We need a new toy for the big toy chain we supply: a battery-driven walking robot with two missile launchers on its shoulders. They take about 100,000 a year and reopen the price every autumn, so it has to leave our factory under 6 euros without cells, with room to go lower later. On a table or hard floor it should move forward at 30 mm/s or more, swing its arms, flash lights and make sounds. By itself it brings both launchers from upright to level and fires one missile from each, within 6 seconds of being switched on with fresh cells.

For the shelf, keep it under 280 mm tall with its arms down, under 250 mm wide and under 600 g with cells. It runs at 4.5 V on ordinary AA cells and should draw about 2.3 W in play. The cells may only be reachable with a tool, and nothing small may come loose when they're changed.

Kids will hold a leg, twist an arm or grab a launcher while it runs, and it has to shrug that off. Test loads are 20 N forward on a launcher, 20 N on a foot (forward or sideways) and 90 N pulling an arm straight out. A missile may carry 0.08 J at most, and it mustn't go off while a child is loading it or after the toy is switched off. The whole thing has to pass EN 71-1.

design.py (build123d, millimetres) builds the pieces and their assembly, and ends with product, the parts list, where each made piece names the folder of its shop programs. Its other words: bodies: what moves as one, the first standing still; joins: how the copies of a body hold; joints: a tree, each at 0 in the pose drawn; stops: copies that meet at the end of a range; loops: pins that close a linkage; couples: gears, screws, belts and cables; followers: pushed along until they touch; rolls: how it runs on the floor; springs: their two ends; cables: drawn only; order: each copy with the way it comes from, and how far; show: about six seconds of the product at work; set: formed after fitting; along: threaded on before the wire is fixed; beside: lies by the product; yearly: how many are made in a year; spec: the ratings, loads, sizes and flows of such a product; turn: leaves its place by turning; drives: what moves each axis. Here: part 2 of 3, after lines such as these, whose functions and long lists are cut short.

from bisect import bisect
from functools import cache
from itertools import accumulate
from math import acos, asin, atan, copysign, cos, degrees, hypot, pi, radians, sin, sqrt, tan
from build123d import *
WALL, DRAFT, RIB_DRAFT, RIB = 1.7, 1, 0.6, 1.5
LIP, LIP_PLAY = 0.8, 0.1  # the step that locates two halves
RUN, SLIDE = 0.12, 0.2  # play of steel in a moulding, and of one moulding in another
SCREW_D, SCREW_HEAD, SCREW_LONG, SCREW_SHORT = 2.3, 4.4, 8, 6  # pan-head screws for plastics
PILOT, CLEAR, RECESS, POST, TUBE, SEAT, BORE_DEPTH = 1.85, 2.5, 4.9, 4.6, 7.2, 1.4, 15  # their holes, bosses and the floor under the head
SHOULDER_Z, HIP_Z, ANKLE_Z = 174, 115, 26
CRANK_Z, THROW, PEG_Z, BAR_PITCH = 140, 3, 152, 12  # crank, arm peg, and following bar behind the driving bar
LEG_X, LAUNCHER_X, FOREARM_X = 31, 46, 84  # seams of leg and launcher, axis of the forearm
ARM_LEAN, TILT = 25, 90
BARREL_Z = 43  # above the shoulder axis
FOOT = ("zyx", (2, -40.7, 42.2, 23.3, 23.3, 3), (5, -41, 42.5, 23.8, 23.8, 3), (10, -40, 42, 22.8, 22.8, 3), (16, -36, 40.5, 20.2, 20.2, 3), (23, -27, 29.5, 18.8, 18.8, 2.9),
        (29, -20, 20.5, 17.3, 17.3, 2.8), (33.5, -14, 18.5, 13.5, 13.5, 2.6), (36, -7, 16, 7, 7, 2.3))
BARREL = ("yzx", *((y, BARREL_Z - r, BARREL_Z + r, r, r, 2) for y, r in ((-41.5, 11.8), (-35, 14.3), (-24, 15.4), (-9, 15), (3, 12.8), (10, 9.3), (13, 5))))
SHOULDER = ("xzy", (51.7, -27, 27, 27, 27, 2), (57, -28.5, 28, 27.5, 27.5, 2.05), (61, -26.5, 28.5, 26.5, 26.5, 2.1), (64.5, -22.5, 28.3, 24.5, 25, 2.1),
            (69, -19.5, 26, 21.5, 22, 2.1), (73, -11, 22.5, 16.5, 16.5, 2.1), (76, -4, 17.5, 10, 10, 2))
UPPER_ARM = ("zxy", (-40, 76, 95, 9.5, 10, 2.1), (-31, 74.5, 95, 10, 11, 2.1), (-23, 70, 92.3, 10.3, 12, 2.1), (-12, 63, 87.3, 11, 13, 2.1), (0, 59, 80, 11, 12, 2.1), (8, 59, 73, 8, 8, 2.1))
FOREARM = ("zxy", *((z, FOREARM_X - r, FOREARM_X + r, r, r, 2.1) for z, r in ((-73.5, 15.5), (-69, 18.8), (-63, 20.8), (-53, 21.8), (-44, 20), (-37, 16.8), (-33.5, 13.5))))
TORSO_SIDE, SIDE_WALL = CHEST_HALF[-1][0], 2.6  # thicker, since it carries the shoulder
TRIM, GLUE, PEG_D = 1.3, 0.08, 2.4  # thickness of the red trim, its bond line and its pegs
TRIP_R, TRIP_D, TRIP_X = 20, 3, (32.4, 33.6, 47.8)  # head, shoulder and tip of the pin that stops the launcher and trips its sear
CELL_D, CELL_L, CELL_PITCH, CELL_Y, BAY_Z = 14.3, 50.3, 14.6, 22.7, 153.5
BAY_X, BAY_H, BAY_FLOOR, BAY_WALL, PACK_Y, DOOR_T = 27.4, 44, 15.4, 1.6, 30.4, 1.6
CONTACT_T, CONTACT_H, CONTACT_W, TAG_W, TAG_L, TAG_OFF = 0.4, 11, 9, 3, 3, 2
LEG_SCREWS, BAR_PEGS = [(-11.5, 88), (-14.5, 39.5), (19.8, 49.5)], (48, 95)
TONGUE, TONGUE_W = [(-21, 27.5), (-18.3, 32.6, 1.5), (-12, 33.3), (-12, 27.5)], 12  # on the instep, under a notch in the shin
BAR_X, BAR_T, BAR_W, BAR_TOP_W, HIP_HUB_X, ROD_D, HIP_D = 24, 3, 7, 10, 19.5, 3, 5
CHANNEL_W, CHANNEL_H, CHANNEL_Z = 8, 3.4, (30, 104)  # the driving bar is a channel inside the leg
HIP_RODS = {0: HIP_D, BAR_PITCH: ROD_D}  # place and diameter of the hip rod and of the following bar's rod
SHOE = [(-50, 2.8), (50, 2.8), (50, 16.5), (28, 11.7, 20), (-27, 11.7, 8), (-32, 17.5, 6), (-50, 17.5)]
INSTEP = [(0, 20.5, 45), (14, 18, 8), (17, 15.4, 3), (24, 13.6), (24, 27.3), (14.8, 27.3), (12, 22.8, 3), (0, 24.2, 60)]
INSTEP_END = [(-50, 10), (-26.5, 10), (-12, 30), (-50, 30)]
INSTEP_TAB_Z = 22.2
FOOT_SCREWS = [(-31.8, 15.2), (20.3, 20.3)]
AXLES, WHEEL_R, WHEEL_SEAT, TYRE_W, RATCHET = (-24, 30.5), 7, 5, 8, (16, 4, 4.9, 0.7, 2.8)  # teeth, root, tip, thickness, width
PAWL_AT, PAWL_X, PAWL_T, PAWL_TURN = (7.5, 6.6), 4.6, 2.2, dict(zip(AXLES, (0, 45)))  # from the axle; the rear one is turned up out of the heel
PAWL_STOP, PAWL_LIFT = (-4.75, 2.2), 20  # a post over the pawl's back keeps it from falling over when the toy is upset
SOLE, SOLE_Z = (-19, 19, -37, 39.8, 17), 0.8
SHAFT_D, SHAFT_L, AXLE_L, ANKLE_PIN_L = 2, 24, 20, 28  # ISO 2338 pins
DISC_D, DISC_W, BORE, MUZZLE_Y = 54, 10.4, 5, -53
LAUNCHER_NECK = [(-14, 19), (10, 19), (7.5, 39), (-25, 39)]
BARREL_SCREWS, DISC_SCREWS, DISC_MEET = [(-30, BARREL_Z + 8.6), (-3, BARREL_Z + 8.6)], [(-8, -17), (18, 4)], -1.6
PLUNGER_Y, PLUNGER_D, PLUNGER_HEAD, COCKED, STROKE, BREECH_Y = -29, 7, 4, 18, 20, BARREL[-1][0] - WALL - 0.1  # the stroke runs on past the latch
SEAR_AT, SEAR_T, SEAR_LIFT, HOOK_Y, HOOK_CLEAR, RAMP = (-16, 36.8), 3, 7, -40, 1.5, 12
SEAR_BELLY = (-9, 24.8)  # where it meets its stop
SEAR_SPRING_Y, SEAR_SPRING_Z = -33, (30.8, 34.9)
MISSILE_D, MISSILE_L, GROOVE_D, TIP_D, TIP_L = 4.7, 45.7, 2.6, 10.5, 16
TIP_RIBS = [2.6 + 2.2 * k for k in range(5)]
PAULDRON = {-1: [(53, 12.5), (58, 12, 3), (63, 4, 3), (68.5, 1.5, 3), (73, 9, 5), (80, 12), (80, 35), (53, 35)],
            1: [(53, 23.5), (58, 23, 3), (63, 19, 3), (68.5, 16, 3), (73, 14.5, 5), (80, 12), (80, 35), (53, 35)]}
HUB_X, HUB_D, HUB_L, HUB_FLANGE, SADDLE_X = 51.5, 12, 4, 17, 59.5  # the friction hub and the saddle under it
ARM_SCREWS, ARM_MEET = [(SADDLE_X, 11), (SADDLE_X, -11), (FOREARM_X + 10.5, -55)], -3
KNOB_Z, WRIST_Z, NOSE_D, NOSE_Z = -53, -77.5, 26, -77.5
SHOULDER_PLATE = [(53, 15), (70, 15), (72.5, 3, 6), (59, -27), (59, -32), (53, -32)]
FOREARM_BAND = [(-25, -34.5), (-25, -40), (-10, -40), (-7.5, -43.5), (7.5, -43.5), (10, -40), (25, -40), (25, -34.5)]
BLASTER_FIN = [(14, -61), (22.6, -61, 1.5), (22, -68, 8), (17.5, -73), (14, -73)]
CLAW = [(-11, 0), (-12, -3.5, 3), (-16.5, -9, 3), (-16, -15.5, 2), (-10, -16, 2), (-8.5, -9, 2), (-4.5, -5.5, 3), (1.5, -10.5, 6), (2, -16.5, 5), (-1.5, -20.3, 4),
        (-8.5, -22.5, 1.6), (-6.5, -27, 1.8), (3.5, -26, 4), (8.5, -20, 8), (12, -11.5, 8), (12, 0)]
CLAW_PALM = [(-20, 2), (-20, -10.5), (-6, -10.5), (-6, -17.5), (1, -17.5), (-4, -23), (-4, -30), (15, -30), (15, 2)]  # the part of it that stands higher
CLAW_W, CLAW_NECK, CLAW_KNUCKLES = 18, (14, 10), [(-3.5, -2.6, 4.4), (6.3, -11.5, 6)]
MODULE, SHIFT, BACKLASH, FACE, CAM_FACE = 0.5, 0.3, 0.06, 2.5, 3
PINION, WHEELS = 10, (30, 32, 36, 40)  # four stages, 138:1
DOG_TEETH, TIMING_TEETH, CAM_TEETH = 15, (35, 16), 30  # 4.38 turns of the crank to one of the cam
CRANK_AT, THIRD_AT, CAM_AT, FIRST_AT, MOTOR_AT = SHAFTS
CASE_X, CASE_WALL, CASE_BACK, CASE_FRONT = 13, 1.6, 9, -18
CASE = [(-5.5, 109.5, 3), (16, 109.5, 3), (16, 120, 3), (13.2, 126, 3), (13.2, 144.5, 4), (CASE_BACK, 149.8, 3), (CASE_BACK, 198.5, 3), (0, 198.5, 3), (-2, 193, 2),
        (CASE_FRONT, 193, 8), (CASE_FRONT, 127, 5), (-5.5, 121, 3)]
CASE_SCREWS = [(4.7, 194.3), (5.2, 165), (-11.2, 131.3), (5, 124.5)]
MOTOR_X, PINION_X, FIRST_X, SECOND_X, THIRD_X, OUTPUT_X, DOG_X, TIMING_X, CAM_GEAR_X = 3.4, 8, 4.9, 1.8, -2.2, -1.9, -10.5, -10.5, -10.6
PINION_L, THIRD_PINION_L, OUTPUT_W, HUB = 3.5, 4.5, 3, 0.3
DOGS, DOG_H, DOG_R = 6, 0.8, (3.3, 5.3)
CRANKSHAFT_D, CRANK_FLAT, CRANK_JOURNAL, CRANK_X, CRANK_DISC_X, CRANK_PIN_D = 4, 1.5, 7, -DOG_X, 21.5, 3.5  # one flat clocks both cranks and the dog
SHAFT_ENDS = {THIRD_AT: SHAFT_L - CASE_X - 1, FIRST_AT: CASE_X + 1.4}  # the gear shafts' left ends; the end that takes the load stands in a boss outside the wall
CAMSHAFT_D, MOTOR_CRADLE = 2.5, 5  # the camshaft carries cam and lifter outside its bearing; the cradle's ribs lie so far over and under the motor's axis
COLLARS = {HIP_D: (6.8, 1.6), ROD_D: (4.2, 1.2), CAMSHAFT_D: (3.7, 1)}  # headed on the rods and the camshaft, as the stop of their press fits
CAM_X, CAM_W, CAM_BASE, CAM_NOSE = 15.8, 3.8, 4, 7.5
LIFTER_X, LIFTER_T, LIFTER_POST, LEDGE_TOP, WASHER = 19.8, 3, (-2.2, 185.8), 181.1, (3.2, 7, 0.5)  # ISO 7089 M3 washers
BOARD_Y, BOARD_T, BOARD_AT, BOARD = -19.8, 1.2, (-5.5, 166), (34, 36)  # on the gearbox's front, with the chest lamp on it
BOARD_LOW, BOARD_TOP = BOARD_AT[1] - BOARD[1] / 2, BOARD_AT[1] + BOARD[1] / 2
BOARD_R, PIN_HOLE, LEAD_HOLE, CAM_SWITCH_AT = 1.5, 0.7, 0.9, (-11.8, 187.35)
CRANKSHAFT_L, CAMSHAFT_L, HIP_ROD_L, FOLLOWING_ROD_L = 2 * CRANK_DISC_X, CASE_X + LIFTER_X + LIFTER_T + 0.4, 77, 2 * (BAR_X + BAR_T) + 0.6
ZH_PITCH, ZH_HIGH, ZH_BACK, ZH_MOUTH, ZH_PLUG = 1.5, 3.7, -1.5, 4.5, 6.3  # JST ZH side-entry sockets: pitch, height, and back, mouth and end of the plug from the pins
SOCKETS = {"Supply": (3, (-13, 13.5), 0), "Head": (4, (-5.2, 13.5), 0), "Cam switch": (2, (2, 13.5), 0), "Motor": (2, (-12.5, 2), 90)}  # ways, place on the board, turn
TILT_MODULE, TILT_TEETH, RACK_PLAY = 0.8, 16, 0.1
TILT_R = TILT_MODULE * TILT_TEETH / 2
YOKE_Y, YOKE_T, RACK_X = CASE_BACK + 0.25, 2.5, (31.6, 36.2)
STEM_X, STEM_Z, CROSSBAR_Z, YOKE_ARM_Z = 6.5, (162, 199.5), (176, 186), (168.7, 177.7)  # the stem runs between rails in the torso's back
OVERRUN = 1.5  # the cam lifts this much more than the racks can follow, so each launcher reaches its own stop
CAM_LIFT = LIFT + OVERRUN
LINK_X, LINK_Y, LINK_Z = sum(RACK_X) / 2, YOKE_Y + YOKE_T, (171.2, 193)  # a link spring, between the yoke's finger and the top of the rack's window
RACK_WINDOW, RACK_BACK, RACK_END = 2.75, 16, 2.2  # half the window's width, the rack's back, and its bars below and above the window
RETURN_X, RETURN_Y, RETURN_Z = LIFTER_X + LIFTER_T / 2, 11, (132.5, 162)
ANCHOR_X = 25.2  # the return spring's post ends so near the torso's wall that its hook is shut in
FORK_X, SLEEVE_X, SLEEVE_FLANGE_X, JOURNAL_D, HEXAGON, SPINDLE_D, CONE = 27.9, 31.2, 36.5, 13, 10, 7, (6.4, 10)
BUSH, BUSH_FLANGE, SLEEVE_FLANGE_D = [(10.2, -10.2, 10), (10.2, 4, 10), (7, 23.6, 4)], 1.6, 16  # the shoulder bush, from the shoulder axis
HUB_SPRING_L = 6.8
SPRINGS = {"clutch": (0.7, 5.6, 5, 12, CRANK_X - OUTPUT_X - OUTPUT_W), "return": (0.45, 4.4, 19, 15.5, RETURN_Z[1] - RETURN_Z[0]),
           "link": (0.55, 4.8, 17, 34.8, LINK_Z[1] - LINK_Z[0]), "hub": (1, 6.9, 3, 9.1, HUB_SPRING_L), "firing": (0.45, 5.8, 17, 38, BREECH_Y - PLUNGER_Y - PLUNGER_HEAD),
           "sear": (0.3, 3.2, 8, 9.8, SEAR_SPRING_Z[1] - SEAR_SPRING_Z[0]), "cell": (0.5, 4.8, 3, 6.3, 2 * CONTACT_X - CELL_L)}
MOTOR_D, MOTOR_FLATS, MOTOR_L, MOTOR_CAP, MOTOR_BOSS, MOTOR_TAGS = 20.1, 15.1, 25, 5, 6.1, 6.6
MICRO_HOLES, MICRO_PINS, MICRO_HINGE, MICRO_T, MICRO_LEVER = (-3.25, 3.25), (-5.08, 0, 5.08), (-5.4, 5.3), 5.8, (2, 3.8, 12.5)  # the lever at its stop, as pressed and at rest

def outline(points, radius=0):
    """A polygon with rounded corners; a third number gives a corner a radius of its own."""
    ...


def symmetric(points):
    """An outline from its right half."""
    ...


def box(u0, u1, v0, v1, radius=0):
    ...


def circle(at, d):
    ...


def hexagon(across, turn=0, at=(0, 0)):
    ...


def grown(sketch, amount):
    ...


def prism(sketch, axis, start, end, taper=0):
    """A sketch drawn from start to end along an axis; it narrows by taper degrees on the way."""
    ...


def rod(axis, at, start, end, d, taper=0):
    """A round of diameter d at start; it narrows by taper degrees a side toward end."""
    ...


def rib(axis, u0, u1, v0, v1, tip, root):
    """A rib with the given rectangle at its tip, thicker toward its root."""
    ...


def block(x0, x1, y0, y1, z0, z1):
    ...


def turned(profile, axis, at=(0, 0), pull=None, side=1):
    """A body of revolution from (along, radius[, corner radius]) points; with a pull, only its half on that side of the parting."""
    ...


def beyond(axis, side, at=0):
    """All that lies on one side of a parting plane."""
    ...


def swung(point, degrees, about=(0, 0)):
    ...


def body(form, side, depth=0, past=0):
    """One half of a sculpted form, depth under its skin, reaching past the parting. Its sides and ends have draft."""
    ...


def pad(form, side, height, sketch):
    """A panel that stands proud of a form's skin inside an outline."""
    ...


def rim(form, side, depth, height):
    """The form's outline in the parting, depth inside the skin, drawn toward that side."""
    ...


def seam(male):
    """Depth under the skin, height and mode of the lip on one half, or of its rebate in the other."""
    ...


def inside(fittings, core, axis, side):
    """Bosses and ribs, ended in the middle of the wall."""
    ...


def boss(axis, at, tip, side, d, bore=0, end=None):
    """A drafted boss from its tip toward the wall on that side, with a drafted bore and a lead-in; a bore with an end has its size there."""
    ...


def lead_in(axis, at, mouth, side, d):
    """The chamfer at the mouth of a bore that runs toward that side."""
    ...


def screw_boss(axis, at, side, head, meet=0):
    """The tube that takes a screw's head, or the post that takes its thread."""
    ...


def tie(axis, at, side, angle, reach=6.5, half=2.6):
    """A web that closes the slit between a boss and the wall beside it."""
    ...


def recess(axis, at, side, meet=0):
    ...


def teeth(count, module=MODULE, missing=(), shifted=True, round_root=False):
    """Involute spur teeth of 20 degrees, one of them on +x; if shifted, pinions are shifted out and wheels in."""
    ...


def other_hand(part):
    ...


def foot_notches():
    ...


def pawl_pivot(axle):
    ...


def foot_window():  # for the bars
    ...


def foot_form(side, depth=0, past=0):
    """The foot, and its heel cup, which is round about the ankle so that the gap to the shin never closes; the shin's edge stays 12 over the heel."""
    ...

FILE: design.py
@cache
def foot_half(side):
    bar = BAR_X - LEG_X
    fittings = [screw_boss("x", at, side, side < 0) for at in FOOT_SCREWS]
    fittings += [boss("x", (y, ANKLE_Z), bar - 0.6 if side < 0 else bar + BAR_T + 0.6, side, 5.4, ROD_D + 0.05, side * (ANKLE_PIN_L / 2 + 0.1)) for y in (0, BAR_PITCH)]
    fittings += [tie("x", pawl_pivot(AXLES[1]), side, 40, 5, 1.4) & beyond("x", side, PAWL_X + PAWL_T + 0.5 if side > 0 else 0)]
    for y in AXLES:
        pivot = pawl_pivot(y)
        fittings += [boss("x", (y, WHEEL_R), side * (TYRE_W / 2 + RATCHET[-1] + 0.2), side, 4, SHAFT_D + 0.05, side * (AXLE_L / 2 + 0.1))]
        fittings += [boss("x", pivot, PAWL_X - 0.2, side, 4.2, 2.3, 0.5) if side < 0 else boss("x", pivot, PAWL_X + PAWL_T + 0.2, side, 4.2) + rod("x", pivot, PAWL_X + PAWL_T + 0.4, 2, 2.3, RIB_DRAFT)]
        if side > 0:
            fittings += [boss("x", swung((pivot[0] + PAWL_STOP[0], pivot[1] + PAWL_STOP[1]), PAWL_TURN[y] - PAWL_LIFT, pivot), PAWL_X, side, 2.4)]
    with BuildPart() as shell:
        add(foot_form(side))
        add(prism(outline(TONGUE), "x", 0, side * TONGUE_W / 2, DRAFT))
        add(pad(FOOT, side, 1.2, outline(SHOE)))  # toe cap and welt
        depth, height, mode = seam(side < 0)
        add(rim(FOOT, side, depth, height), mode=mode)
        add(foot_form(side, WALL, LIP + 0.5), mode=Mode.SUBTRACT)
        add(inside(fittings, foot_form(side, WALL / 2), "x", side))
        add(foot_notches(), mode=Mode.SUBTRACT)
        if side < 0:
            add([recess("x", at, side) for at in FOOT_SCREWS], mode=Mode.SUBTRACT)
            add(rod("x", FOOT_SCREWS[0], 0, 1, POST + 1.4), mode=Mode.SUBTRACT)  # gap in the lip
            add(foot_window(), mode=Mode.SUBTRACT)
    return shell.part


def make_left_foot_inner():
    return foot_half(-1)


def make_left_foot_outer():
    return foot_half(1)


def make_right_foot_inner():
    return other_hand(foot_half(-1))


def make_right_foot_outer():
    return other_hand(foot_half(1))


@cache
def instep_form(height):
    return body(FOOT, 1, -height) + body(FOOT, -1, -height)


def make_instep_band():
    with BuildPart() as band:
        add(instep_form(TRIM))
        add(prism(symmetric(INSTEP), "y", -12, -42, RIB_DRAFT), mode=Mode.INTERSECT)
        add(prism(outline(INSTEP_END), "x", -30, 30), mode=Mode.INTERSECT)
        add(instep_form(GLUE), mode=Mode.SUBTRACT)
        add(block(-0.25, 0.25, -45, -12, 10, 30) - instep_form(TRIM - 0.25), mode=Mode.SUBTRACT)  # the foot's seam runs on across it
        add(rib("y", -1.45, 1.45, INSTEP_TAB_Z - 0.75, INSTEP_TAB_Z + 0.75, -26, -34) & instep_form(TRIM / 2))  # tab
    return band.part


def make_sole():
    """A dark tray in the foot's opening, with a window for each wheel, wide enough to hook it on sideways."""
    floor = FOOT[1][0] + WALL + 0.45
    with BuildPart() as sole:
        add(prism(grown(box(*SOLE), -0.15), "z", 4.75, SOLE_Z, DRAFT))
        add([block(way * (SOLE[1] - 1.5), way * (SOLE[1] + 1.3), -16, 7, floor, floor + 1.3) for way in (1, -1)])  # rest on the foot's floor
        add(prism(grown(box(*SOLE), -1.7), "z", 6, SOLE_Z + 1.5, DRAFT), mode=Mode.SUBTRACT)
        add([prism(box(-8.5, 8.5, y - 6.5, y + 6.5, 1), "z", 0, 4) for y in AXLES], mode=Mode.SUBTRACT)
    return sole.part


# ---------------------------------------------------------------- launchers
@cache
def launcher_form(side, depth=0, past=0):
    """Shoulder disc, neck, barrel and the dome of the muzzle."""
    flank = DISC_W / 2 - depth * 0.9
    dome = [(-37, 0), (-37, 11 - depth), (-43 + depth / 3, 11 - depth, 3), (-48.5 + depth, 8.3 - depth * 0.7, 1), (-48.8 + depth, 0)]
    with BuildPart() as form:
        add(rod("x", (0, 0), -side * past, side * flank, DISC_D - 2 * depth, DRAFT))
        add(prism(grown(outline(LAUNCHER_NECK), -depth) if depth else outline(LAUNCHER_NECK), "x", -side * past, side * (flank - 0.5), DRAFT))
        add(body(BARREL, side, depth, past))
        add(turned(dome, "y", (-side * past, BARREL_Z), "x", side))
    return form.part


def bore():
    return rod("y", (0, BARREL_Z), MUZZLE_Y - 2, PLUNGER_Y + 1, BORE)


def keyed_hexagon(more=0):
    """The sleeve's end. Its key lets it into the launcher one way only."""
    return hexagon(HEXAGON + more) + box(-1.2 - more / 2, 1.2 + more / 2, 0, HEXAGON / 2 + 1 + more / 2)


def hexagon_hole(more=0.06):
    return prism(keyed_hexagon(more), "x", -DISC_W / 2 - 0.1, DISC_W / 2 + 0.1, RIB_DRAFT)


def launcher_screws():
    return [(at, 0) for at in BARREL_SCREWS] + [(at, DISC_MEET) for at in DISC_SCREWS]


@cache
def launcher_half(side):
    z, half, gap = BARREL_Z, side * DISC_W / 2, side * (SEAR_T / 2 + 0.3)
    stop = swung((SEAR_BELLY[0] - 0.66, SEAR_BELLY[1] - 0.75), -SEAR_LIFT, SEAR_AT)
    fittings = [screw_boss("x", at, side, side < 0, meet) for at, meet in launcher_screws()]
    fittings += [tie("x", at, side, -90, 4.2, 1.7 if side > 0 else 2.6) for at in BARREL_SCREWS] + [tie("x", at, side, 90) for at in BARREL_SCREWS if side < 0]
    fittings += [rod("x", (0, 0), 0, half, HEXAGON + 5, -DRAFT), boss("x", SEAR_AT, gap - side * 0.15, side, 4.6, 2.55),
                 rib("x", PLUNGER_Y - 0.5, 6.5, z + 3.65, z + 4.85, 0, side * 18), rib("x", PLUNGER_Y - 0.5, 6.5, z - 4.4, z - 3.2, gap, side * 18),  # guides of the plunger
                 rib("x", PLUNGER_Y - 0.5, 6.5, z - RIB / 2, z + RIB / 2, side * 3.65, side * 18),
                 rib("x", PLUNGER_Y - 1.6, PLUNGER_Y, z - 4.4, z + 4.85, 0, side * 18) - block(-gap, gap, -35, -25, 30, z),  # its front stop
                 rib("x", -47.5, HOOK_Y + 6, z + BORE / 2 + 0.05, z + BORE / 2 + RIB, 0, side * 18),  # holds the missile down on the hook
                 rib("x", SEAR_SPRING_Y - 2.7, SEAR_SPRING_Y + 2.7, SEAR_SPRING_Z[0] - 1.2, SEAR_SPRING_Z[0] + 1.6, 0, side * 18)]  # seat of the sear spring
    if side > 0:
        fittings += [boss("x", stop, -SEAR_T / 2, side, 2)]  # stop of the sear
    with BuildPart() as shell:
        add(launcher_form(side))
        add(rod("x", (0, 0), half * 0.55, half * 1.2, DISC_D + 2) - rod("x", (0, 0), half * 0.55, half * 1.2, DISC_D - 0.9, DRAFT) - prism(outline(LAUNCHER_NECK), "x", -9, 9), mode=Mode.SUBTRACT)
        add(pad(BARREL, side, 0.9, outline([(-37, z - 3.5), (-28, z - 6.5), (2, z - 5), (2, z + 5), (-28, z + 5), (-37, z + 3.5)], 2)))
        add(body(BARREL, side, -0.9) & prism(symmetric([(2.2, -40), (4.2, -26), (3.2, 4)]), "z", z, 70))  # spine
        add(body(BARREL, side, -0.9) & prism(symmetric([(1.5, -40.5), (4.2, -35), (4.2, -21)]), "z", 20, z))  # keel
        add(turned([(-47, 0), (-47, 4.4), (MUZZLE_Y, 4.2, 0.5), (MUZZLE_Y, 0)], "y", (0, z), "x", side))
        add(prism(outline([(0, z - 2.2), (side * 8.6, z - 2, 1.9), (side * 8.6, z + 2, 1.9), (0, z + 2.2)]), "y", MUZZLE_Y + 0.8, -46))  # lobes of the muzzle
        add(prism(outline([(0, z), (side * 2.2, z), (side * 2.1, z - 8.5, 1.9), (0, z - 8.6)]), "y", MUZZLE_Y + 0.8, -46))
        depth, height, mode = seam(side < 0)
        add(rim(BARREL, side, depth, height), mode=mode)
        add(rod("x", (0, 0), 0, side * height, DISC_D - 2 * depth), mode=mode)
        add(launcher_form(side, WALL, LIP + 0.5), mode=Mode.SUBTRACT)
        add(inside(fittings, launcher_form(side, WALL / 2), "x", side))
        add([bore(), hexagon_hole(), rod("z", (0, SEAR_SPRING_Y), *SEAR_SPRING_Z, SPRINGS["sear"][1] + 0.3)], mode=Mode.SUBTRACT)
        if side < 0:
            add([recess("x", at, side, meet) for at, meet in launcher_screws()], mode=Mode.SUBTRACT)
            add(block(0, 1, SEAR_SPRING_Y - 3, SEAR_SPRING_Y + 3, 27, SEAR_SPRING_Z[1]), mode=Mode.SUBTRACT)  # gap in the lip
            with BuildSketch(Plane.YZ.offset(-8)):  # the trip pin's slot, whose ends stop the tilt
                SlotArc(Edge.make_circle(TRIP_R, Plane.XY, 90.5, 90 + TILT - 0.5), TRIP_D + 0.4)
            extrude(amount=6, mode=Mode.SUBTRACT)
    return shell.part


def make_left_launcher_inner():
    return launcher_half(-1)


def make_left_launcher_outer():
    return launcher_half(1)


def make_right_launcher_inner():
    return other_hand(launcher_half(-1))


def make_right_launcher_outer():
    return other_hand(launcher_half(1))


# ---------------------------------------------------------------- arms
@cache
def arm_form(side, depth=0, past=0):
    """Shoulder, upper arm, and the forearm with its two knobs."""
    knob = [(14, 0), (14, 7.4 - depth), (24.8 - depth, 6.4 - depth, 2.4 - depth), (25.8 - depth, 0)]
    with BuildPart() as form:
        for limb in (SHOULDER, UPPER_ARM, FOREARM):
            add(body(limb, side, depth, past))
        for way in (1, -1):
            add(turned([(FOREARM_X + way * x, *rest) for x, *rest in knob], "x", (-side * past, KNOB_Z), "y", side))
    return form.part


def arm_notches(side, blaster):
    """Openings on the seam: the seats of the friction hub, and the wrist."""
    at, r = (FOREARM_X, 0), NOSE_D / 2
    cuts = [prism(hexagon(HUB_D + 0.1, 30), "x", HUB_X - 2, HUB_X + HUB_L), prism(hexagon(HUB_D, 30), "x", SADDLE_X - 3, SADDLE_X + 3)]
    if side > 0:
        cuts += [block(HUB_X - 2, HUB_X + HUB_L, -2 * LIP, 0, -HUB_D * 0.6, HUB_D * 0.6)]  # gap in the lip
    if blaster:
        return cuts + [rod("z", at, -84, -69, NOSE_D + 0.2), rod("z", at, -84, -69, NOSE_D + 2.7) & rib("y", 60, 110, NOSE_Z, NOSE_Z + 1.55, side * 15, -side),
                       block(FOREARM_X + r - 1, FOREARM_X + r + 1.3, -1.6, 1.6, NOSE_Z, NOSE_Z + 3.6)]
    wide, deep = CLAW_NECK
    return cuts + [rib("y", FOREARM_X - wide / 2 - 0.05, FOREARM_X + wide / 2 + 0.05, -81, -72, side * (deep / 2 + 0.1), -side),
                   rod("z", at, -84, -69, NOSE_D) & rib("y", 60, 110, WRIST_Z + 2.1, -60, side * 15, -side)]


def small_barrels(depth=0):
    """The three barrels on the blaster's cuff, and the muzzle of the middle one."""
    barrels = ((0, 7.4, 25.4, -47, -65), (4.9, 5, 23.2, -50, -63.5), (-4.9, 5, 23.2, -50, -63.5), (0, 4.2, 23.8, -64.5, -67))[:1 if depth else 4]
    return [prism(outline([(FOREARM_X + x + u * (d / 2 - depth), y, r) for u, y, r in ((-1.1, -15, 0), (1.1, -15, 0), (1, depth - top, (d / 2 - depth) * 0.9), (-1, depth - top, (d / 2 - depth) * 0.9))]),
                  "z", -40, -70) & rib("y", 60, 110, end + depth, start - depth, -27, -10) for x, d, top, start, end in barrels]


@cache
def arm_blank(side):
    with BuildPart() as shell:
        add(arm_form(side))
        add(pad(SHOULDER, side, 1.4, outline(PAULDRON[side])))
        if side < 0:
            add(pad(SHOULDER, side, 0.5, outline(SHOULDER_PLATE)))
        add(pad(FOREARM, side, 0.5, outline([(FOREARM_X + x, z) for x, z in FOREARM_BAND])))
        add(turned([(-36, 0), (-36, 12.8), (-31, 12.4, 1), (-30.4, 0)], "z", (FOREARM_X + 0.5, 0), "y", side))  # collar of the elbow
        depth, height, mode = seam(side > 0)
        for limb in (SHOULDER, UPPER_ARM, FOREARM):
            add(rim(limb, side, depth, height), mode=mode)
        add(arm_form(side, WALL, LIP + 0.5), mode=Mode.SUBTRACT)
        saddle = rib("y", SADDLE_X - RIB / 2, SADDLE_X + RIB / 2, -9.5, 9.5, 0 if side > 0 else ARM_MEET - 0.2, side * 40)
        add(inside([saddle, *(screw_boss("y", at, side, side > 0, ARM_MEET) for at in ARM_SCREWS)], arm_form(side, WALL / 2), "y", side))
        if side > 0:
            add([recess("y", at, side, ARM_MEET) for at in ARM_SCREWS], mode=Mode.SUBTRACT)
    return shell.part


def arm_half(side, blaster):
    cuff = [(-72.7, 16.3), (-78, 16.1, 0.6), (-79.7, 15)] if blaster else [(-72.7, 15.6), (-73.8, 16.4, 1), (-77, 16.4, 1.5), (WRIST_Z, 12)]
    with BuildPart() as shell:
        add(arm_blank(side))
        add(turned([(cuff[0][0], 0), *cuff, (cuff[-1][0] - 0.5, 0)], "z", (FOREARM_X, 0), "y", side))
        if blaster:
            fins = [prism(outline([(FOREARM_X + way * x, *rest) for x, *rest in BLASTER_FIN]), "y", 0, side * 2.6, DRAFT) for way in (1, -1)]
            add([fin - body(FOREARM, side, WALL / 4, 1) for fin in fins])
        if blaster and side < 0:
            add([barrel - body(FOREARM, side, WALL / 2) for barrel in small_barrels()])
            add(small_barrels(WALL), mode=Mode.SUBTRACT)
        add(arm_notches(side, blaster), mode=Mode.SUBTRACT)
    return shell.part


def make_left_arm_front():
    return arm_half(-1, False)


def make_left_arm_back():
    return arm_half(1, False)


def make_right_arm_front():
    return other_hand(arm_half(-1, True))


def make_right_arm_back():
    return other_hand(arm_half(1, True))


def make_blaster_nose():
    """z = 0 is the face of the flange that rests in the cuff."""
    r = NOSE_D / 2
    with BuildPart() as nose:
        with BuildSketch(Plane.XZ):
            add(outline([(0, -13.3), (9.2, -13, 1.5), (r - 0.1, -6.5, 6), (r, 0), (r + 1.2, 0), (r + 1.2, 1.5), (r - 1.7, 1.5), (r - 1.8, -6, 4), (8.2, -11.4, 0.5), (0, -11.6)]))
        revolve(axis=Axis.Z)
        add(block(-r - 1.15, -r + 0.6, -1.5, 1.5, 1, 3.4))  # key
        for a in (-90, 30, 150):  # three muzzles
            add(rod("z", swung((5, 0), a), -12, -18.3, 6.4, DRAFT))
        fillet(nose.edges().group_by(Axis.Z)[0], 0.8)
        add([rod("z", swung((5, 0), a), -11, -16.7, 3.4, DRAFT) for a in (-90, 30, 150)], mode=Mode.SUBTRACT)
    return nose.part


def make_claw():
    """Thumb and hooked fingers, cored from behind; z = 0 lies at the cuff."""
    (wide, deep), front, skin = CLAW_NECK, -CLAW_W / 2, 1.7
    hollow = grown(outline(CLAW), -skin)
    with BuildPart() as claw:
        add(prism(outline(CLAW), "y", 0, -front - 1, DRAFT))
        add(prism(outline(CLAW), "y", 0, front + 2.5, DRAFT))
        chamfer(claw.faces().sort_by(Axis.Y)[0].edges(), 0.6)
        add(prism(grown(outline(CLAW), -0.9), "y", front + 3, front) & prism(outline(CLAW_PALM), "y", front + 3, front))
        add([rod("y", (x, z), front + 1, front - 0.6, d - 1) for x, z, d in CLAW_KNUCKLES])
        for side in (1, -1):  # neck and flange
            add([rib("y", -wide / 2, wide / 2, -1, 3, side * deep / 2, 0), rib("y", -wide / 2 - 2, wide / 2 + 2, 2.6, 4, side * (deep / 2 + 2.5), 0)])
        add(prism(hollow, "y", front + 2.5 + skin, -front, -RIB_DRAFT), mode=Mode.SUBTRACT)
    return claw.part


# ---------------------------------------------------------------- gearbox
def motor_outline(more=0, at=(0, 0)):
    with BuildSketch() as can:
        with Locations(at):
            Circle(MOTOR_D / 2 + more)
            Rectangle(MOTOR_D + 9, MOTOR_FLATS + 2 * more, mode=Mode.INTERSECT)
    return can.sketch


def case_form(side, depth=0, past=0):
    return prism(grown(outline(CASE), -depth) if depth else outline(CASE), "x", -side * past, side * (CASE_X - depth), RIB_DRAFT)


def board_rails(side):
    """A groove under the board, and over it a groove on the left half and a ledge on the right one."""
    face, rails = BOARD_Y - BOARD_T, []
    for edge, up in ((BOARD_LOW, -1), (BOARD_TOP, 1)):
        groove = [(face - RIB, 1.6), (face - RIB, -1), (face - 0.05, -1), (face - 0.05, 0.05), (BOARD_Y + 0.05, 0.05), (BOARD_Y + 0.05, -1)]
        profile = [(CASE_FRONT + 1, -1), (CASE_FRONT + 1, 1.6), *groove] if side > 0 or up < 0 else [(CASE_FRONT + 1, -1.5), (CASE_FRONT + 1, 0), (BOARD_Y + 0.05, 0), (BOARD_Y + 0.05, -1.5)]
        rails += [prism(outline([(y, edge + up * z) for y, z in profile]), "x", 0, side * CASE_X, 0.5)]
    return rails


def gearbox_half(side, fittings):
    out, wall = side * CASE_X, side * (CASE_X - CASE_WALL)
    ends = {at: end if side > 0 else SHAFT_L - end for at, end in SHAFT_ENDS.items()}
    with BuildPart() as case:
        add(case_form(side))
        add(board_rails(side))
        add([rod("x", (y, HIP_Z), side * (HIP_HUB_X - 0.2), out - side, d + 3.4, -RIB_DRAFT) for y, d in HIP_RODS.items()])  # hip trunnions
        add([rod("x", at, out - side, side * (end + 1), 4.4, RIB_DRAFT) for at, end in ends.items() if end > CASE_X])
        add(case_form(side, CASE_WALL, 1), mode=Mode.SUBTRACT)
        add(inside(fittings + [screw_boss("x", at, side, side > 0) for at in CASE_SCREWS], case_form(side, CASE_WALL / 2), "x", side))
        add([rod("x", at, side * (end + 0.1), -side * 6, SHAFT_D + 0.05, -RIB_DRAFT) for at, end in ends.items()], mode=Mode.SUBTRACT)
        add([rod("x", at, side * 14, 0, d, -RIB_DRAFT) for at, d in ((CAM_AT, CAMSHAFT_D + RUN), (CRANK_AT, CRANK_JOURNAL + SLIDE))], mode=Mode.SUBTRACT)
        for y, d in HIP_RODS.items():  # the right half grips the rods, the left one guides them
            add([rod("x", (y, HIP_Z), 0, side * 25, d + (0.05 if side > 0 else -0.04)), rod("x", (y, HIP_Z), side * (HIP_HUB_X - 3), side * 8, d + 0.2, -RIB_DRAFT)], mode=Mode.SUBTRACT)
            if side > 0:
                add(lead_in("x", (y, HIP_Z), wall, side, d + 0.3), mode=Mode.SUBTRACT)
    return case.part


def make_gearbox_left():
    my, mz = MOTOR_AT
    mouths = {THIRD_AT: THIRD_X + THIRD_PINION_L + FACE + HUB + 0.15, CAM_AT: SECOND_X + PINION_L + FACE + HUB + 0.15}
    fittings = [boss("x", at, mouth, 1, 4.4) for at, mouth in mouths.items()]
    fittings += [rib("x", my + way * 4.6, my + way * 8, mz + 0.5, mz + 0.5 + RIB, MOTOR_X + 0.05, 20) for way in (1, -1)]  # hold the motor in its cup
    can = prism(motor_outline(0.02, MOTOR_AT), "x", 1.3, 21, RIB_DRAFT)  # four ribs cradle its front end, and so set the pinion's mesh
    fittings += [rib("x", CASE_FRONT, CASE_BACK, z - RIB / 2, z + RIB / 2, 1.3, 20) - can for z in (mz - MOTOR_CRADLE, mz + MOTOR_CRADLE)]
    fittings += [tie("x", CASE_SCREWS[0], 1, 160, 5)]
    with BuildPart() as case:
        add(gearbox_half(1, fittings))
        add([lead_in("x", at, mouth, 1, (CAMSHAFT_D if at == CAM_AT else SHAFT_D) + 0.1) for at, mouth in {**mouths, FIRST_AT: CASE_X - CASE_WALL}.items()], mode=Mode.SUBTRACT)
        add([rod("x", (CAM_SWITCH_AT[0] + y, CAM_SWITCH_AT[1]), CASE_X - 0.5, CASE_X + 3, 1.92) for y in MICRO_HOLES])  # pegs of the cam switch
        (y, z), tip = LIFTER_POST, LIFTER_X + LIFTER_T + SLIDE
        add([rod("x", LIFTER_POST, tip, CASE_X - 0.5, POST, -RIB_DRAFT), rib("x", y + 1, y + 4.4, z - RIB / 2, z + RIB / 2, LIFTER_X - SLIDE, CASE_X - 0.5)])  # guide of the lifter
        add(rod("x", LIFTER_POST, tip, tip - SCREW_LONG, PILOT + 0.05, RIB_DRAFT), mode=Mode.SUBTRACT)
        add(rod("x", (RETURN_Y, RETURN_Z[0] - 1.5), ANCHOR_X, CASE_X - 0.5, 2.95, -RIB_DRAFT))  # anchor of the return spring
        add(rod("x", MOTOR_AT, 10, CASE_X + 0.1, SHAFT_D + 0.6), mode=Mode.SUBTRACT)
        add([recess("x", at, 1) for at in CASE_SCREWS], mode=Mode.SUBTRACT)
    return case.part


def motor_pocket(more=0):
    return prism(motor_outline(0.05 + more, MOTOR_AT), "x", MOTOR_X - MOTOR_L - 0.05 - more, 1, -0.5)


def make_gearbox_right():
    my, mz = MOTOR_AT
    floor = MOTOR_X - MOTOR_L - 0.05 - CASE_WALL
    fittings = [prism(motor_outline(1.3, MOTOR_AT), "x", 0, -CASE_X, -0.5), boss("x", FIRST_AT, FIRST_X - 0.15, -1, 4.2), tie("x", CASE_SCREWS[0], -1, 90, 3.6, 1.7), tie("x", CASE_SCREWS[0], -1, 0, 3.6, 1.7),
                rib("x", CASE_FRONT + 1, my - 6, mz - 7, mz + 8.8, -1.3, -CASE_X),
                boss("x", THIRD_AT, TIMING_X - 0.15, -1, 4.4), boss("x", CAM_AT, CAM_GEAR_X - 0.15, -1, 4.4)]
    with BuildPart() as case:
        add(gearbox_half(-1, fittings))
        add(prism(motor_outline(1.45, MOTOR_AT), "x", floor, 1 - CASE_X, -RIB_DRAFT))  # cup of the motor
        add(motor_pocket(), mode=Mode.SUBTRACT)
        add(prism(box(my - MOTOR_TAGS - 1.3, my + MOTOR_TAGS + 1.3, mz - 1.8, mz + 1.8) + circle(MOTOR_AT, MOTOR_BOSS + 0.1), "x", floor - 1, floor + 3), mode=Mode.SUBTRACT)
    return case.part


def compound_gear(wheel, pinion=PINION, length=PINION_L, spacer=0, shaft=SHAFT_D, cam_train=False):
    """A pinion from z = 0 with its wheel on top; it runs loose on its shaft."""
    with BuildPart() as gear:
        with BuildSketch():
            add(teeth(pinion, shifted=not cam_train, round_root=cam_train))
        extrude(amount=length)
        with BuildSketch(Plane.XY.offset(length)):
            add(teeth(wheel, round_root=cam_train))
        extrude(amount=FACE)
        with BuildSketch(Plane.XY.offset(length + FACE)):
            Circle(2 if spacer else 3.2)
        extrude(amount=spacer or HUB)
        Hole((shaft + RUN) / 2)
    return gear.part


def make_first_gear():
    return compound_gear(WHEELS[0])


def make_second_gear():
    return compound_gear(WHEELS[1], shaft=CAMSHAFT_D)


def make_third_gear():
    return compound_gear(WHEELS[2], length=THIRD_PINION_L)


def make_timing_gear():
    return compound_gear(*TIMING_TEETH, spacer=THIRD_X - 0.15 - TIMING_X - PINION_L - FACE, cam_train=True)


def make_motor_pinion():
    with BuildPart() as pinion:
        with BuildSketch():
            add(teeth(PINION))
        extrude(amount=FACE + 0.6)
        Hole((SHAFT_D - 0.03) / 2)
    return pinion.part

def dogs(turn, start, end):
    """The clutch's teeth, whose flanks lean 30 degrees so that they ride over at about 0.12 N m."""
    corners = [(r, way * (r * tan(pi / DOGS / 2) + 0.15)) for r, way in zip((*DOG_R, *DOG_R[::-1]), (-1, -1, 1, 1))]
    return [prism(outline([swung(p, turn + 360 * k / DOGS) for p in corners]), "z", start, end, 30) for k in range(DOGS)]


def flatted(less=0):
    """The crankshaft's section, or a bore that is so much less across."""
    return circle((0, 0), CRANKSHAFT_D - less) - box(CRANK_FLAT - less / 2, 5, -5, 5)


def make_output_gear():
    with BuildPart() as gear:
        with BuildSketch():
            add(teeth(WHEELS[3]))
        extrude(amount=OUTPUT_W)
        add(dogs(0, 0, 0.05 - DOG_H))
        Hole((CRANKSHAFT_D + RUN) / 2)
    return gear.part


def make_clutch_dog():
    """Hub, the pinion of the timing train, and a flange with the dogs. It is keyed by the flat and stands against the right crank, which sets the spring."""
    hub, top = 3.2, OUTPUT_X - DOG_H - DOG_X
    with BuildPart() as dog:
        Cylinder(3.1, hub, align=(Align.CENTER, Align.CENTER, Align.MIN))
        with BuildSketch(Plane.XY.offset(hub)):
            add(teeth(DOG_TEETH))
        extrude(amount=FACE + 0.7)
        with BuildSketch(Plane.XY.offset(hub + FACE + 0.7)):
            Circle(DOG_R[1] + 0.5)
        extrude(amount=top - hub - FACE - 0.7)
        add(dogs(180 / DOGS, top, top + DOG_H))
        add([prism(flatted(0.08), "z", -1, top + 1), lead_in("z", (0, 0), top, -1, CRANKSHAFT_D - 0.3)], mode=Mode.SUBTRACT)
    return dog.part


def make_cam_gear():
    """Its teeth and the timing gear's bear the most when the launchers are held: their roots are round, and this pair has no shift."""
    with BuildPart() as gear:
        Cylinder(3, HUB, align=(Align.CENTER, Align.CENTER, Align.MIN))
        with BuildSketch(Plane.XY.offset(HUB)):
            add(teeth(CAM_TEETH, shifted=False, round_root=True))
        extrude(amount=CAM_FACE)
        with BuildSketch(Plane.XY.offset(HUB + CAM_FACE)):
            Circle(2.1)
        extrude(amount=SECOND_X - 0.15 - COLLARS[CAMSHAFT_D][1] - CAM_GEAR_X - HUB - CAM_FACE, taper=RIB_DRAFT)
        Hole((CAMSHAFT_D - 0.08) / 2)
    return gear.part


def make_cam():
    """An egg that raises and lowers the lifter in two thirds of a turn and leaves it down for the rest."""
    reach = CAM_BASE + CAM_LIFT - CAM_NOSE
    flank = degrees(asin((CAM_BASE - CAM_NOSE) / reach))
    base, nose = swung((CAM_BASE, 0), flank), swung((CAM_NOSE, reach), flank, (0, reach))
    with BuildPart() as cam:
        with BuildSketch():
            with BuildLine():
                ThreePointArc((-base[0], base[1]), (0, -CAM_BASE), base)
                ThreePointArc(nose, (0, reach + CAM_NOSE), (-nose[0], nose[1]))
                Line(base, nose)
                Line((-base[0], base[1]), (-nose[0], nose[1]))
            make_face()
        extrude(amount=CAM_W, taper=RIB_DRAFT)
        with BuildSketch(Plane.XY.offset(CAM_W)):
            with Locations((0, reach + 0.6)):
                Circle(CAM_NOSE - 2.7)
        extrude(amount=CAM_W / -2, mode=Mode.SUBTRACT)
        add(rod("z", (0, 0), CAM_W, CAM_X + CAM_W - CASE_X - 0.25, 5.4))  # this hub faces the gearbox
        Hole((CAMSHAFT_D - 0.08) / 2)
    return cam.part


def make_crank():
    """Journal, shoulder, disc and pin; z = 0 is the inner end. It is pressed on until the shaft meets the bottom of its bore."""
    shoulder, disc, face, r = CASE_X + 0.25 - CRANK_X, CRANK_DISC_X - CRANK_X, BAR_X - 0.3 - CRANK_X, CRANK_JOURNAL / 2
    with BuildPart() as crank:
        with BuildSketch(Plane.XZ):
            add(outline([(0, 0), (r - 0.3, 0), (r, 0.3), (r, shoulder), (r + 0.7, shoulder), (r + 0.8, disc), (5.4, disc), (5.4, face), (0, face)]))
        revolve(axis=Axis.Z)
        add(rod("z", (0, THROW), face, face + BAR_T + 0.7, CRANK_PIN_D, 0.5))
        chamfer(crank.edges().group_by(Axis.Z)[-1], 0.3)
        add([prism(flatted(0.08), "z", disc, 0), prism(flatted(-0.05), "z", disc - 6, 0, -DRAFT), lead_in("z", (0, 0), 0, 1, CRANKSHAFT_D - 0.3)], mode=Mode.SUBTRACT)
    return crank.part


def pin(d, length):
    with BuildPart() as wire:
        Cylinder(d / 2, length, align=(Align.CENTER, Align.CENTER, Align.MIN))
        chamfer(wire.edges().filter_by(GeomType.CIRCLE), d / 10)
    return wire.part


def collared(d, length, at):
    """A pin with a headed collar that begins at that height."""
    with BuildPart() as shaft:
        add(pin(d, length))
        add(turned([(at, 0), (at, COLLARS[d][0] / 2, 0.2), (at + COLLARS[d][1], COLLARS[d][0] / 2, 0.2), (at + COLLARS[d][1], 0)], "z"))
    return shaft.part


def make_crankshaft():
    with BuildPart() as shaft:
        add(pin(CRANKSHAFT_D, CRANKSHAFT_L))
        add(prism(flatted(), "z", 0, CRANKSHAFT_L), mode=Mode.INTERSECT)
    return shaft.part


def make_camshaft():
    return collared(CAMSHAFT_D, CAMSHAFT_L, CASE_X + SECOND_X - 0.15 - COLLARS[CAMSHAFT_D][1])


def make_hip_rod():
    return collared(HIP_D, HIP_ROD_L, HIP_ROD_L / 2 - CASE_X + CASE_WALL)


def make_following_rod():
    return collared(ROD_D, FOLLOWING_ROD_L, FOLLOWING_ROD_L / 2 - CASE_X + CASE_WALL)


# ---------------------------------------------------------------- legs' bars, wheels and pawls
def bar(driving):
    """Origin at the hip, on the bar's inner face; y runs up the leg."""
    foot, (wide, d) = ANKLE_Z - HIP_Z, (CHANNEL_W, HIP_D) if driving else (BAR_W, ROD_D)
    with BuildPart() as link:
        with BuildSketch():
            add(box(-wide / 2, wide / 2, foot - wide / 2, wide / 2, wide / 2 - 0.01))
            if driving:
                slot, peg = CRANK_Z - HIP_Z, PEG_Z - HIP_Z
                add(symmetric([(wide / 2, -45), (BAR_TOP_W / 2, -20, 20), (BAR_TOP_W / 2, slot + THROW + 2, 6), (2.5, peg + 2.5, 2)]))
                with Locations((0, slot)):
                    SlotCenterToCenter(2 * THROW + 0.6, CRANK_PIN_D + SLIDE, rotation=90, mode=Mode.SUBTRACT)
                with Locations(*[(0, z - HIP_Z) for z in BAR_PEGS]):
                    Circle(ROD_D / 2 + 0.05, mode=Mode.SUBTRACT)
        extrude(amount=BAR_T)
        add(rod("z", (0, 0), 0, HIP_HUB_X - BAR_X, d + 3.6, DRAFT))
        add([rod("z", (0, v), -0.4, BAR_T + 0.4, eye + 3.2) for v, eye in ((0, d), (foot, ROD_D))])
        if driving:
            add(rod("z", (0, PEG_Z - HIP_Z), BAR_T, FORK_X + BAR_T - BAR_X, CRANK_PIN_D, 0.5))
            add([prism(box(way * (wide / 2 - RIB), way * (wide / 2 - 0.1), *(z - HIP_Z for z in CHANNEL_Z), 0.6), "z", BAR_T, BAR_T + CHANNEL_H, DRAFT) for way in (1, -1)])
        Hole((d + RUN) / 2)
        with Locations((0, foot)):
            Hole((ROD_D + RUN) / 2)
        add([rod("z", (0, 0), 0, HIP_HUB_X - BAR_X, d + RUN, -RIB_DRAFT), lead_in("z", (0, 0), HIP_HUB_X - BAR_X, 1, d)], mode=Mode.SUBTRACT)
    return link.part


def make_driving_bar():
    return bar(True)


def make_following_bar():
    return bar(False)


def make_wheel():
    """A seat for the tyre between two rings of square teeth: it fits either foot either way round, and the pawl alone sets the way it rolls."""
    count, root, tip, thick, wide = RATCHET
    with BuildPart() as wheel:
        with BuildSketch():
            Circle(root)
            with PolarLocations(tip - 1, count):
                Rectangle(2, thick)
        extrude(amount=TYRE_W / 2 + wide, both=True)
        Cylinder(WHEEL_SEAT, TYRE_W)
        Hole(SHAFT_D / 2 + 0.08)
        add([lead_in("z", (0, 0), way * (TYRE_W / 2 + wide), -way, SHAFT_D) for way in (1, -1)], mode=Mode.SUBTRACT)
    return wheel.part


def make_tyre():
    with BuildPart() as tyre:
        Cylinder(WHEEL_R, TYRE_W)
        fillet(tyre.edges().filter_by(GeomType.CIRCLE), 0.8)
        Hole(WHEEL_SEAT - 0.15)
    return tyre.part


def make_pawl():
    """Origin on its peg. Its square tip stops a tooth that rolls back; one that rolls forward lifts its sloping underside."""
    u, v = RATCHET[3] / 2 - PAWL_AT[0], -PAWL_AT[1]
    with BuildPart() as pawl:
        with BuildSketch():
            Circle(2.2)
            add(outline([(u + 0.08, v + 4.08), (u + 1.4, v + 4.9), (0, -1.2), (0, 2), (u + 0.08, v + 7, 0.8)]))
            Circle(1.15 + SLIDE / 2, mode=Mode.SUBTRACT)
        extrude(amount=PAWL_T)
    return pawl.part


# ---------------------------------------------------------------- tilt yoke and shoulders
def make_lifter():
    """Its ledge rides on the cam, and the notch in its back carries the yoke."""
    (cy, cz), (py, pz), (under, over), travel = CAM_AT, LIFTER_POST, YOKE_ARM_Z, CAM_LIFT + 0.4
    back, heel, top, nose = py + 4.4, RETURN_Y + 2, pz + travel + 4.2, -18
    with BuildPart() as lifter:
        with BuildSketch(Plane.YZ.offset(LIFTER_X)):
            add(outline([(cy - 3.4, cz - 3.6, 2), (back, cz - 3.6, 1), (back + 3, RETURN_Z[1]), (heel, RETURN_Z[1], 1), (heel, under, 1), (YOKE_Y - SLIDE, under),
                         (YOKE_Y - SLIDE, over + 0.15), (heel, over + 0.15, 1), (heel, over + 3, 1), (back, over + 8, 4), (back, top, 2), (py - 4.6, top, 2),
                         (py - 4.6, LEDGE_TOP + 0.5, 1), (nose - 0.5, LEDGE_TOP + 0.5, 0.5), (nose - 0.5, LEDGE_TOP - 4.5, 1), (cy - 3.4, LEDGE_TOP - 10, 4)]))
            for (y, z), wide in ((CAM_AT, CAMSHAFT_D + SLIDE), (LIFTER_POST, POST + SLIDE)):
                with Locations((y, z + travel / 2 - 0.1)):
                    SlotCenterToCenter(travel + 0.2, wide, rotation=90, mode=Mode.SUBTRACT)
            with Locations((RETURN_Y, RETURN_Z[1] + 1.9)):
                Circle(0.75, mode=Mode.SUBTRACT)
        extrude(amount=LIFTER_T)
        add(rib("x", nose, cy + 8, cz + CAM_BASE + CAM_LIFT, LEDGE_TOP, CAM_X - 0.1, LIFTER_X))
    return lifter.part


def make_yoke():
    """A stem with two arms. Each ends in a finger that stands in a rack's window, with a post for the link spring."""
    (low, top), (under, over), seat, wire, coil_d = STEM_Z, YOKE_ARM_Z, LINK_Z[0], *SPRINGS["link"][:2]
    with BuildPart() as yoke:
        add(prism(symmetric([(STEM_X, low, 1), (STEM_X, CROSSBAR_Z[0]), (STEM_X + 2.5, CROSSBAR_Z[0], 1), (17, under, 3), (RACK_X[1], under), (RACK_X[1], seat), (RACK_X[0] - 0.25, seat),
                             (RACK_X[0] - 0.25, over - 2, 1), (25, over, 3), (18, over, 3), (STEM_X + 3, CROSSBAR_Z[1], 2), (STEM_X, CROSSBAR_Z[1]), (STEM_X, top, 1)]), "y", YOKE_Y, LINK_Y))
        for way in (1, -1):
            add(block(way * RACK_X[0], way * RACK_X[1], LINK_Y, LINK_Y + YOKE_T, under, seat))
            r = coil_d / 2 - wire - 0.2
            add(turned([(seat, 0), (seat, r), (seat + 10, r, 1), (seat + 10, 0)], "z", (way * LINK_X, LINK_Y)))
    return yoke.part


def make_rack():
    """Teeth, and a window for the link spring, which lifts it and gives if its launcher is held or folded back. Its first tooth is a long land."""
    pitch, line, half = pi * TILT_MODULE, TILT_R + RACK_PLAY, (RACK_X[1] - RACK_X[0]) / 2
    sill, lintel = YOKE_ARM_Z[0] - OVERRUN, LINK_Z[1]
    flanks = [(line + depth * TILT_MODULE, SHOULDER_Z + (k + 0.5) * pitch + way * (pitch / 4 - BACKLASH / 2 + depth * TILT_MODULE * tan(radians(20))))
              for k in range(-1, 5) for depth, way in ((1.25, -1), (-1, -1), (-1, 1), (1.25, 1))][2:]
    with BuildPart() as rack:
        with BuildSketch(Plane.YZ):
            add(outline([(flanks[0][0], sill - RACK_END, 1), *flanks, (flanks[-1][0], lintel + RACK_END, 1), (RACK_BACK, lintel + RACK_END, 2), (RACK_BACK, sill - RACK_END, 2)]))
            add(box(LINK_Y - RACK_WINDOW, LINK_Y + RACK_WINDOW, sill, lintel), mode=Mode.SUBTRACT)
        extrude(amount=half, both=True)
        add(rod("z", (0, LINK_Y), lintel, lintel - 0.8, 3.2, 30))  # seats the spring
    return rack.part


def make_shoulder_bush():
    """It stands in the torso's side and carries sleeve and trip pin, so the shoulder goes in as one; its fins keep the rack upright. z = 0 is the flange's inner face."""
    flange, face, head = TORSO_SIDE - SIDE_WALL - SLIDE - SLEEVE_FLANGE_X, TORSO_SIDE - SLEEVE_FLANGE_X, TRIP_X[1] - SLEEVE_FLANGE_X
    fin = TILT_R + RACK_PLAY + 1.25 * TILT_MODULE - SLIDE
    with BuildPart() as bush:
        add(prism(grown(symmetric(BUSH), BUSH_FLANGE), "z", 0, flange, DRAFT))
        add(prism(symmetric(BUSH), "z", flange, face, RIB_DRAFT))
        add(prism(box(RIB - fin, fin - RIB, SLEEVE_FLANGE_D / 2 + 2, TRIP_R - TRIP_D - 0.6, 1.5), "z", 0, face - WALL, DRAFT), mode=Mode.SUBTRACT)
        add(rod("z", (0, TRIP_R), 0, head, TRIP_D + 3.4, DRAFT))
        add([prism(box(way * (fin - RIB), way * fin, 13.5, 21, 0.6), "z", 0, head, DRAFT) for way in (1, -1)])
        add([rod("z", (0, 0), 0, flange + SLIDE, SLEEVE_FLANGE_D + 0.5), rod("z", (0, 0), 0, face, JOURNAL_D + RUN), lead_in("z", (0, 0), flange + SLIDE, 1, JOURNAL_D - 0.2),
             rod("z", (0, TRIP_R), head, face, TRIP_D - 0.04), lead_in("z", (0, TRIP_R), head, 1, TRIP_D - 0.2)], mode=Mode.SUBTRACT)
    return bush.part


def make_tilt_sleeve():
    """Pinion, flange, journal and the hexagon that carries the launcher; z = 0 is the inner end.
    For each hand one tooth is left out, where the rack's land lies: a level launcher drops into mesh, and one that is a tooth off does not."""
    flange, journal, shoulder = SLEEVE_FLANGE_X - SLEEVE_X, TORSO_SIDE - SIDE_WALL - 0.25 - SLEEVE_X, LAUNCHER_X - DISC_W / 2 - SLEEVE_X
    with BuildPart() as sleeve:
        with BuildSketch():
            add(teeth(TILT_TEETH, TILT_MODULE, missing=(-1, TILT_TEETH // 2 + 1)))
        extrude(amount=flange)
        add(rod("z", (0, 0), flange, journal, SLEEVE_FLANGE_D))
        add(rod("z", (0, 0), journal, shoulder, JOURNAL_D))
        add(prism(keyed_hexagon(), "z", shoulder, shoulder + DISC_W, RIB_DRAFT))
        add(rod("z", (0, 0), 0, shoulder + DISC_W, SPINDLE_D + 0.15, 0.5), mode=Mode.SUBTRACT)
    return sleeve.part


def make_arm_spindle():
    """The fork that the leg's peg works, the shaft, a cone for the hub and a post for its spring; z = 0 is the inner end."""
    shoulder, end, peg = HUB_X - FORK_X, HUB_X + HUB_L + HUB_SPRING_L - FORK_X, PEG_Z - SHOULDER_Z
    with BuildPart() as spindle:
        with BuildSketch():
            Circle(5)
            add(box(-4.3, 4.3, peg - 2.3, 0, 1.2))
            with Locations((0, peg - 2)):
                SlotOverall(9, CRANK_PIN_D + SLIDE, rotation=90, mode=Mode.SUBTRACT)
        extrude(amount=BAR_T)
        add(rod("z", (0, 0), BAR_T, shoulder - 0.5, SPINDLE_D, 0.5))
        add(rod("z", (0, 0), shoulder - 0.5, shoulder, CONE[0]))
        add(rod("z", (0, 0), shoulder, shoulder + HUB_L - 0.6, *CONE))
        add(rod("z", (0, 0), shoulder + HUB_L - 0.6, end, POST + 0.1, 0.5))
        add([rod("z", (0, 0), 0, shoulder - 3, 3.8, 0.5), rod("z", (0, 0), shoulder - 3, end - HUB_SPRING_L, 2.4, 0.5)], mode=Mode.SUBTRACT)
        Hole(PILOT / 2)
    return spindle.part


def make_friction_hub():
    """Its hexagon is keyed in the arm; a spring presses it with 33 N onto the spindle's cone, where it holds 0.05 N m and slips if the arm is forced."""
    flange, end = (WALL + 0.45, HUB_L - 0.2), SADDLE_X + 2.5 - HUB_X
    with BuildPart() as hub:
        add(prism(hexagon(HUB_D), "z", 0, flange[0]))
        add(rod("z", (0, 0), *flange, HUB_FLANGE))
        add(prism(hexagon(HUB_D), "z", flange[1], end, RIB_DRAFT))
        add([rod("z", (0, 0), 0, HUB_L, *CONE), rod("z", (0, 0), HUB_L, end, HUB_D - 3.6, -DRAFT)], mode=Mode.SUBTRACT)
    return hub.part


def make_trip_pin():
    (_, head, tip), r = (x - TRIP_X[0] for x in TRIP_X), TRIP_D / 2
    with BuildPart() as stud:
        with BuildSketch(Plane.XZ):
            add(outline([(0, 0), (2.5, 0, 0.3), (2.5, head, 0.3), (r, head, 0.2), (r, tip, 0.3), (0, tip)]))
        revolve(axis=Axis.Z)
    return stud.part


# ---------------------------------------------------------------- firing
def make_plunger():
    """z = 0 is the face that drives the missile; the tail guides the spring and stops on the breech."""
    with BuildPart() as plunger:
        with BuildSketch(Plane.XZ):
            tail = BREECH_Y - PLUNGER_Y - STROKE
            add(outline([(0, 0), (PLUNGER_D / 2 - 0.03, 0, 0.4), (PLUNGER_D / 2, PLUNGER_HEAD), (1.7, PLUNGER_HEAD), (1.5, tail, 0.4), (0, tail)]))
        revolve(axis=Axis.Z)
    return plunger.part


def make_sear():
    """Drawn tripped: the trip pin has wedged the tail's ramp up and the hook is down. Origin on its pivot."""
    top, under, nub = BARREL_Z - BORE / 2 - HOOK_CLEAR, SEAR_SPRING_Z[1], SEAR_SPRING_Y
    ramp = lambda y: (y, TRIP_R + TRIP_D / 2 / cos(radians(RAMP)) - y * tan(radians(RAMP)))
    lever = [(HOOK_Y - 4, under, 0.4), (HOOK_Y - 4, top - 1.9), (HOOK_Y - 1.2, top), (HOOK_Y, top), (HOOK_Y, top - 1.9), (PLUNGER_Y, 37.5), (-14, 39.1, 3), (2.5, 24, 2), (*ramp(2.5), 0.8), (*ramp(-7), 1),
             SEAR_BELLY, (-17, 31.8, 6), (nub + 3, under), (nub + 0.8, under), (nub + 0.8, under - 1.4), (nub - 0.8, under - 1.4), (nub - 0.8, under)]
    with BuildPart() as sear:
        with BuildSketch():
            add(outline([(y - SEAR_AT[0], z - SEAR_AT[1], *r) for y, z, *r in lever]))
        extrude(amount=SEAR_T / 2, both=True)
        y, z = nub - SEAR_AT[0], under - SEAR_AT[1]
        add([block(y - 1, y + 1, z - 2, z, way * 0.8, way * SEAR_T) for way in (1, -1)], mode=Mode.SUBTRACT)  # the nub fits in its spring
        Cylinder(1.15, SEAR_T + 5.6)
    return sear.part


def make_missile_shaft():
    """z = 0 is the face of the collar; the sear rises into the groove, and the barbed end holds the tip."""
    r, tail, groove = MISSILE_D / 2, -MISSILE_L, PLUNGER_Y + COCKED - HOOK_Y - MISSILE_L
    with BuildPart() as shaft:
        with BuildSketch(Plane.XZ):
            add(outline([(0, tail), (r - 0.9, tail), (r, tail + 1.8), (r, groove), (GROOVE_D / 2, groove), (GROOVE_D / 2, groove + 3.5), (r, groove + 6), (r, -1.2), (4, -1.2, 0.3), (4, 0),
                         (1.4, 0), (1.4, 4), (r, 4), (1.4, 11, 0.5), (0, 11)]))
        revolve(axis=Axis.Z)
    return shaft.part


def make_missile_tip():
    with BuildPart() as tip:
        with BuildSketch(Plane.XZ):
            with BuildLine():
                flank = Spline((4, 0), (TIP_D / 2, 5), (3.6, 12.5), (0, TIP_L), tangents=((0.5, 1), (-1, 0)))
                Polyline((0, TIP_L), (0, 0), (4, 0))
            make_face()
            with Locations(*[flank @ (along / flank.length) + Vector(0.2, 0) for along in TIP_RIBS]):  # grooves between its ribs
                Circle(0.55, mode=Mode.SUBTRACT)
        revolve(axis=Axis.Z)
        add(make_missile_shaft(), mode=Mode.SUBTRACT)
    return tip.part


# ---------------------------------------------------------------- springs, contacts and board
def coil(name):
    wire, outer, _, _, fitted = SPRINGS[name]
    with BuildPart() as spring:
        with BuildSketch():
            Circle(outer / 2)
            Circle(outer / 2 - wire, mode=Mode.SUBTRACT)
        extrude(amount=fitted)
    return spring.part


def make_clutch_spring():
    return coil("clutch")


def make_return_spring():
    return coil("return")


def make_link_spring():
    return coil("link")


def make_hub_spring():
    return coil("hub")


def make_firing_spring():
    return coil("firing")


def make_sear_spring():
    return coil("sear")


def make_cell_spring():
    return coil("cell")


def contact_outline(cells):
    """Corners and radii of the flat contact for one or two cells; its tag passes through the bay's floor."""
    half, tag = (CONTACT_W + (cells - 1) * CELL_PITCH) / 2 - 0.1, TAG_W / 2 - 0.1
    at, low = -TAG_OFF * (cells == 1), CONTACT_T - BAY_WALL - 0.75 * pi * CONTACT_T - TAG_L
    return [(at + tag, low, 0.5), (at + tag, 0, 0.2), (half, 0, 0.3), (half, CONTACT_H, 1.5), (-half, CONTACT_H, 1.5), (-half, 0, 0.3), (at - tag, 0, 0.2), (at - tag, low, 0.5)]


def contact_blank(cells):
    with BuildPart() as plate:
        with BuildSketch():
            add(outline(contact_outline(cells)))
        extrude(amount=CONTACT_T)
    return plate.part


def contact(cells):
    """The contact as fitted, with its tag bent over under the floor."""
    t, at = CONTACT_T, -TAG_OFF * (cells == 1)
    tag = outline([(0, 0), (-BAY_WALL - t, 0, 2 * t), (-BAY_WALL - t, 2 * t + TAG_L), (-BAY_WALL, 2 * t + TAG_L), (-BAY_WALL, t, t), (0, t)])
    with BuildPart() as plate:
        add(contact_blank(cells))
        split(bisect_by=Plane.XZ.offset(0.5), keep=Keep.BOTTOM)
        add(prism(tag, "x", at - TAG_W / 2 + 0.1, at + TAG_W / 2 - 0.1))
    return plate.part


def make_end_contact():
    return contact(1)


def make_bridge_contact():
    return contact(2)


def socket_pins(name):
    ways, (u, v), turn = SOCKETS[name]
    return [swung((u + ZH_PITCH * (n - (ways - 1) / 2), v), turn, (u, v)) for n in range(ways)]
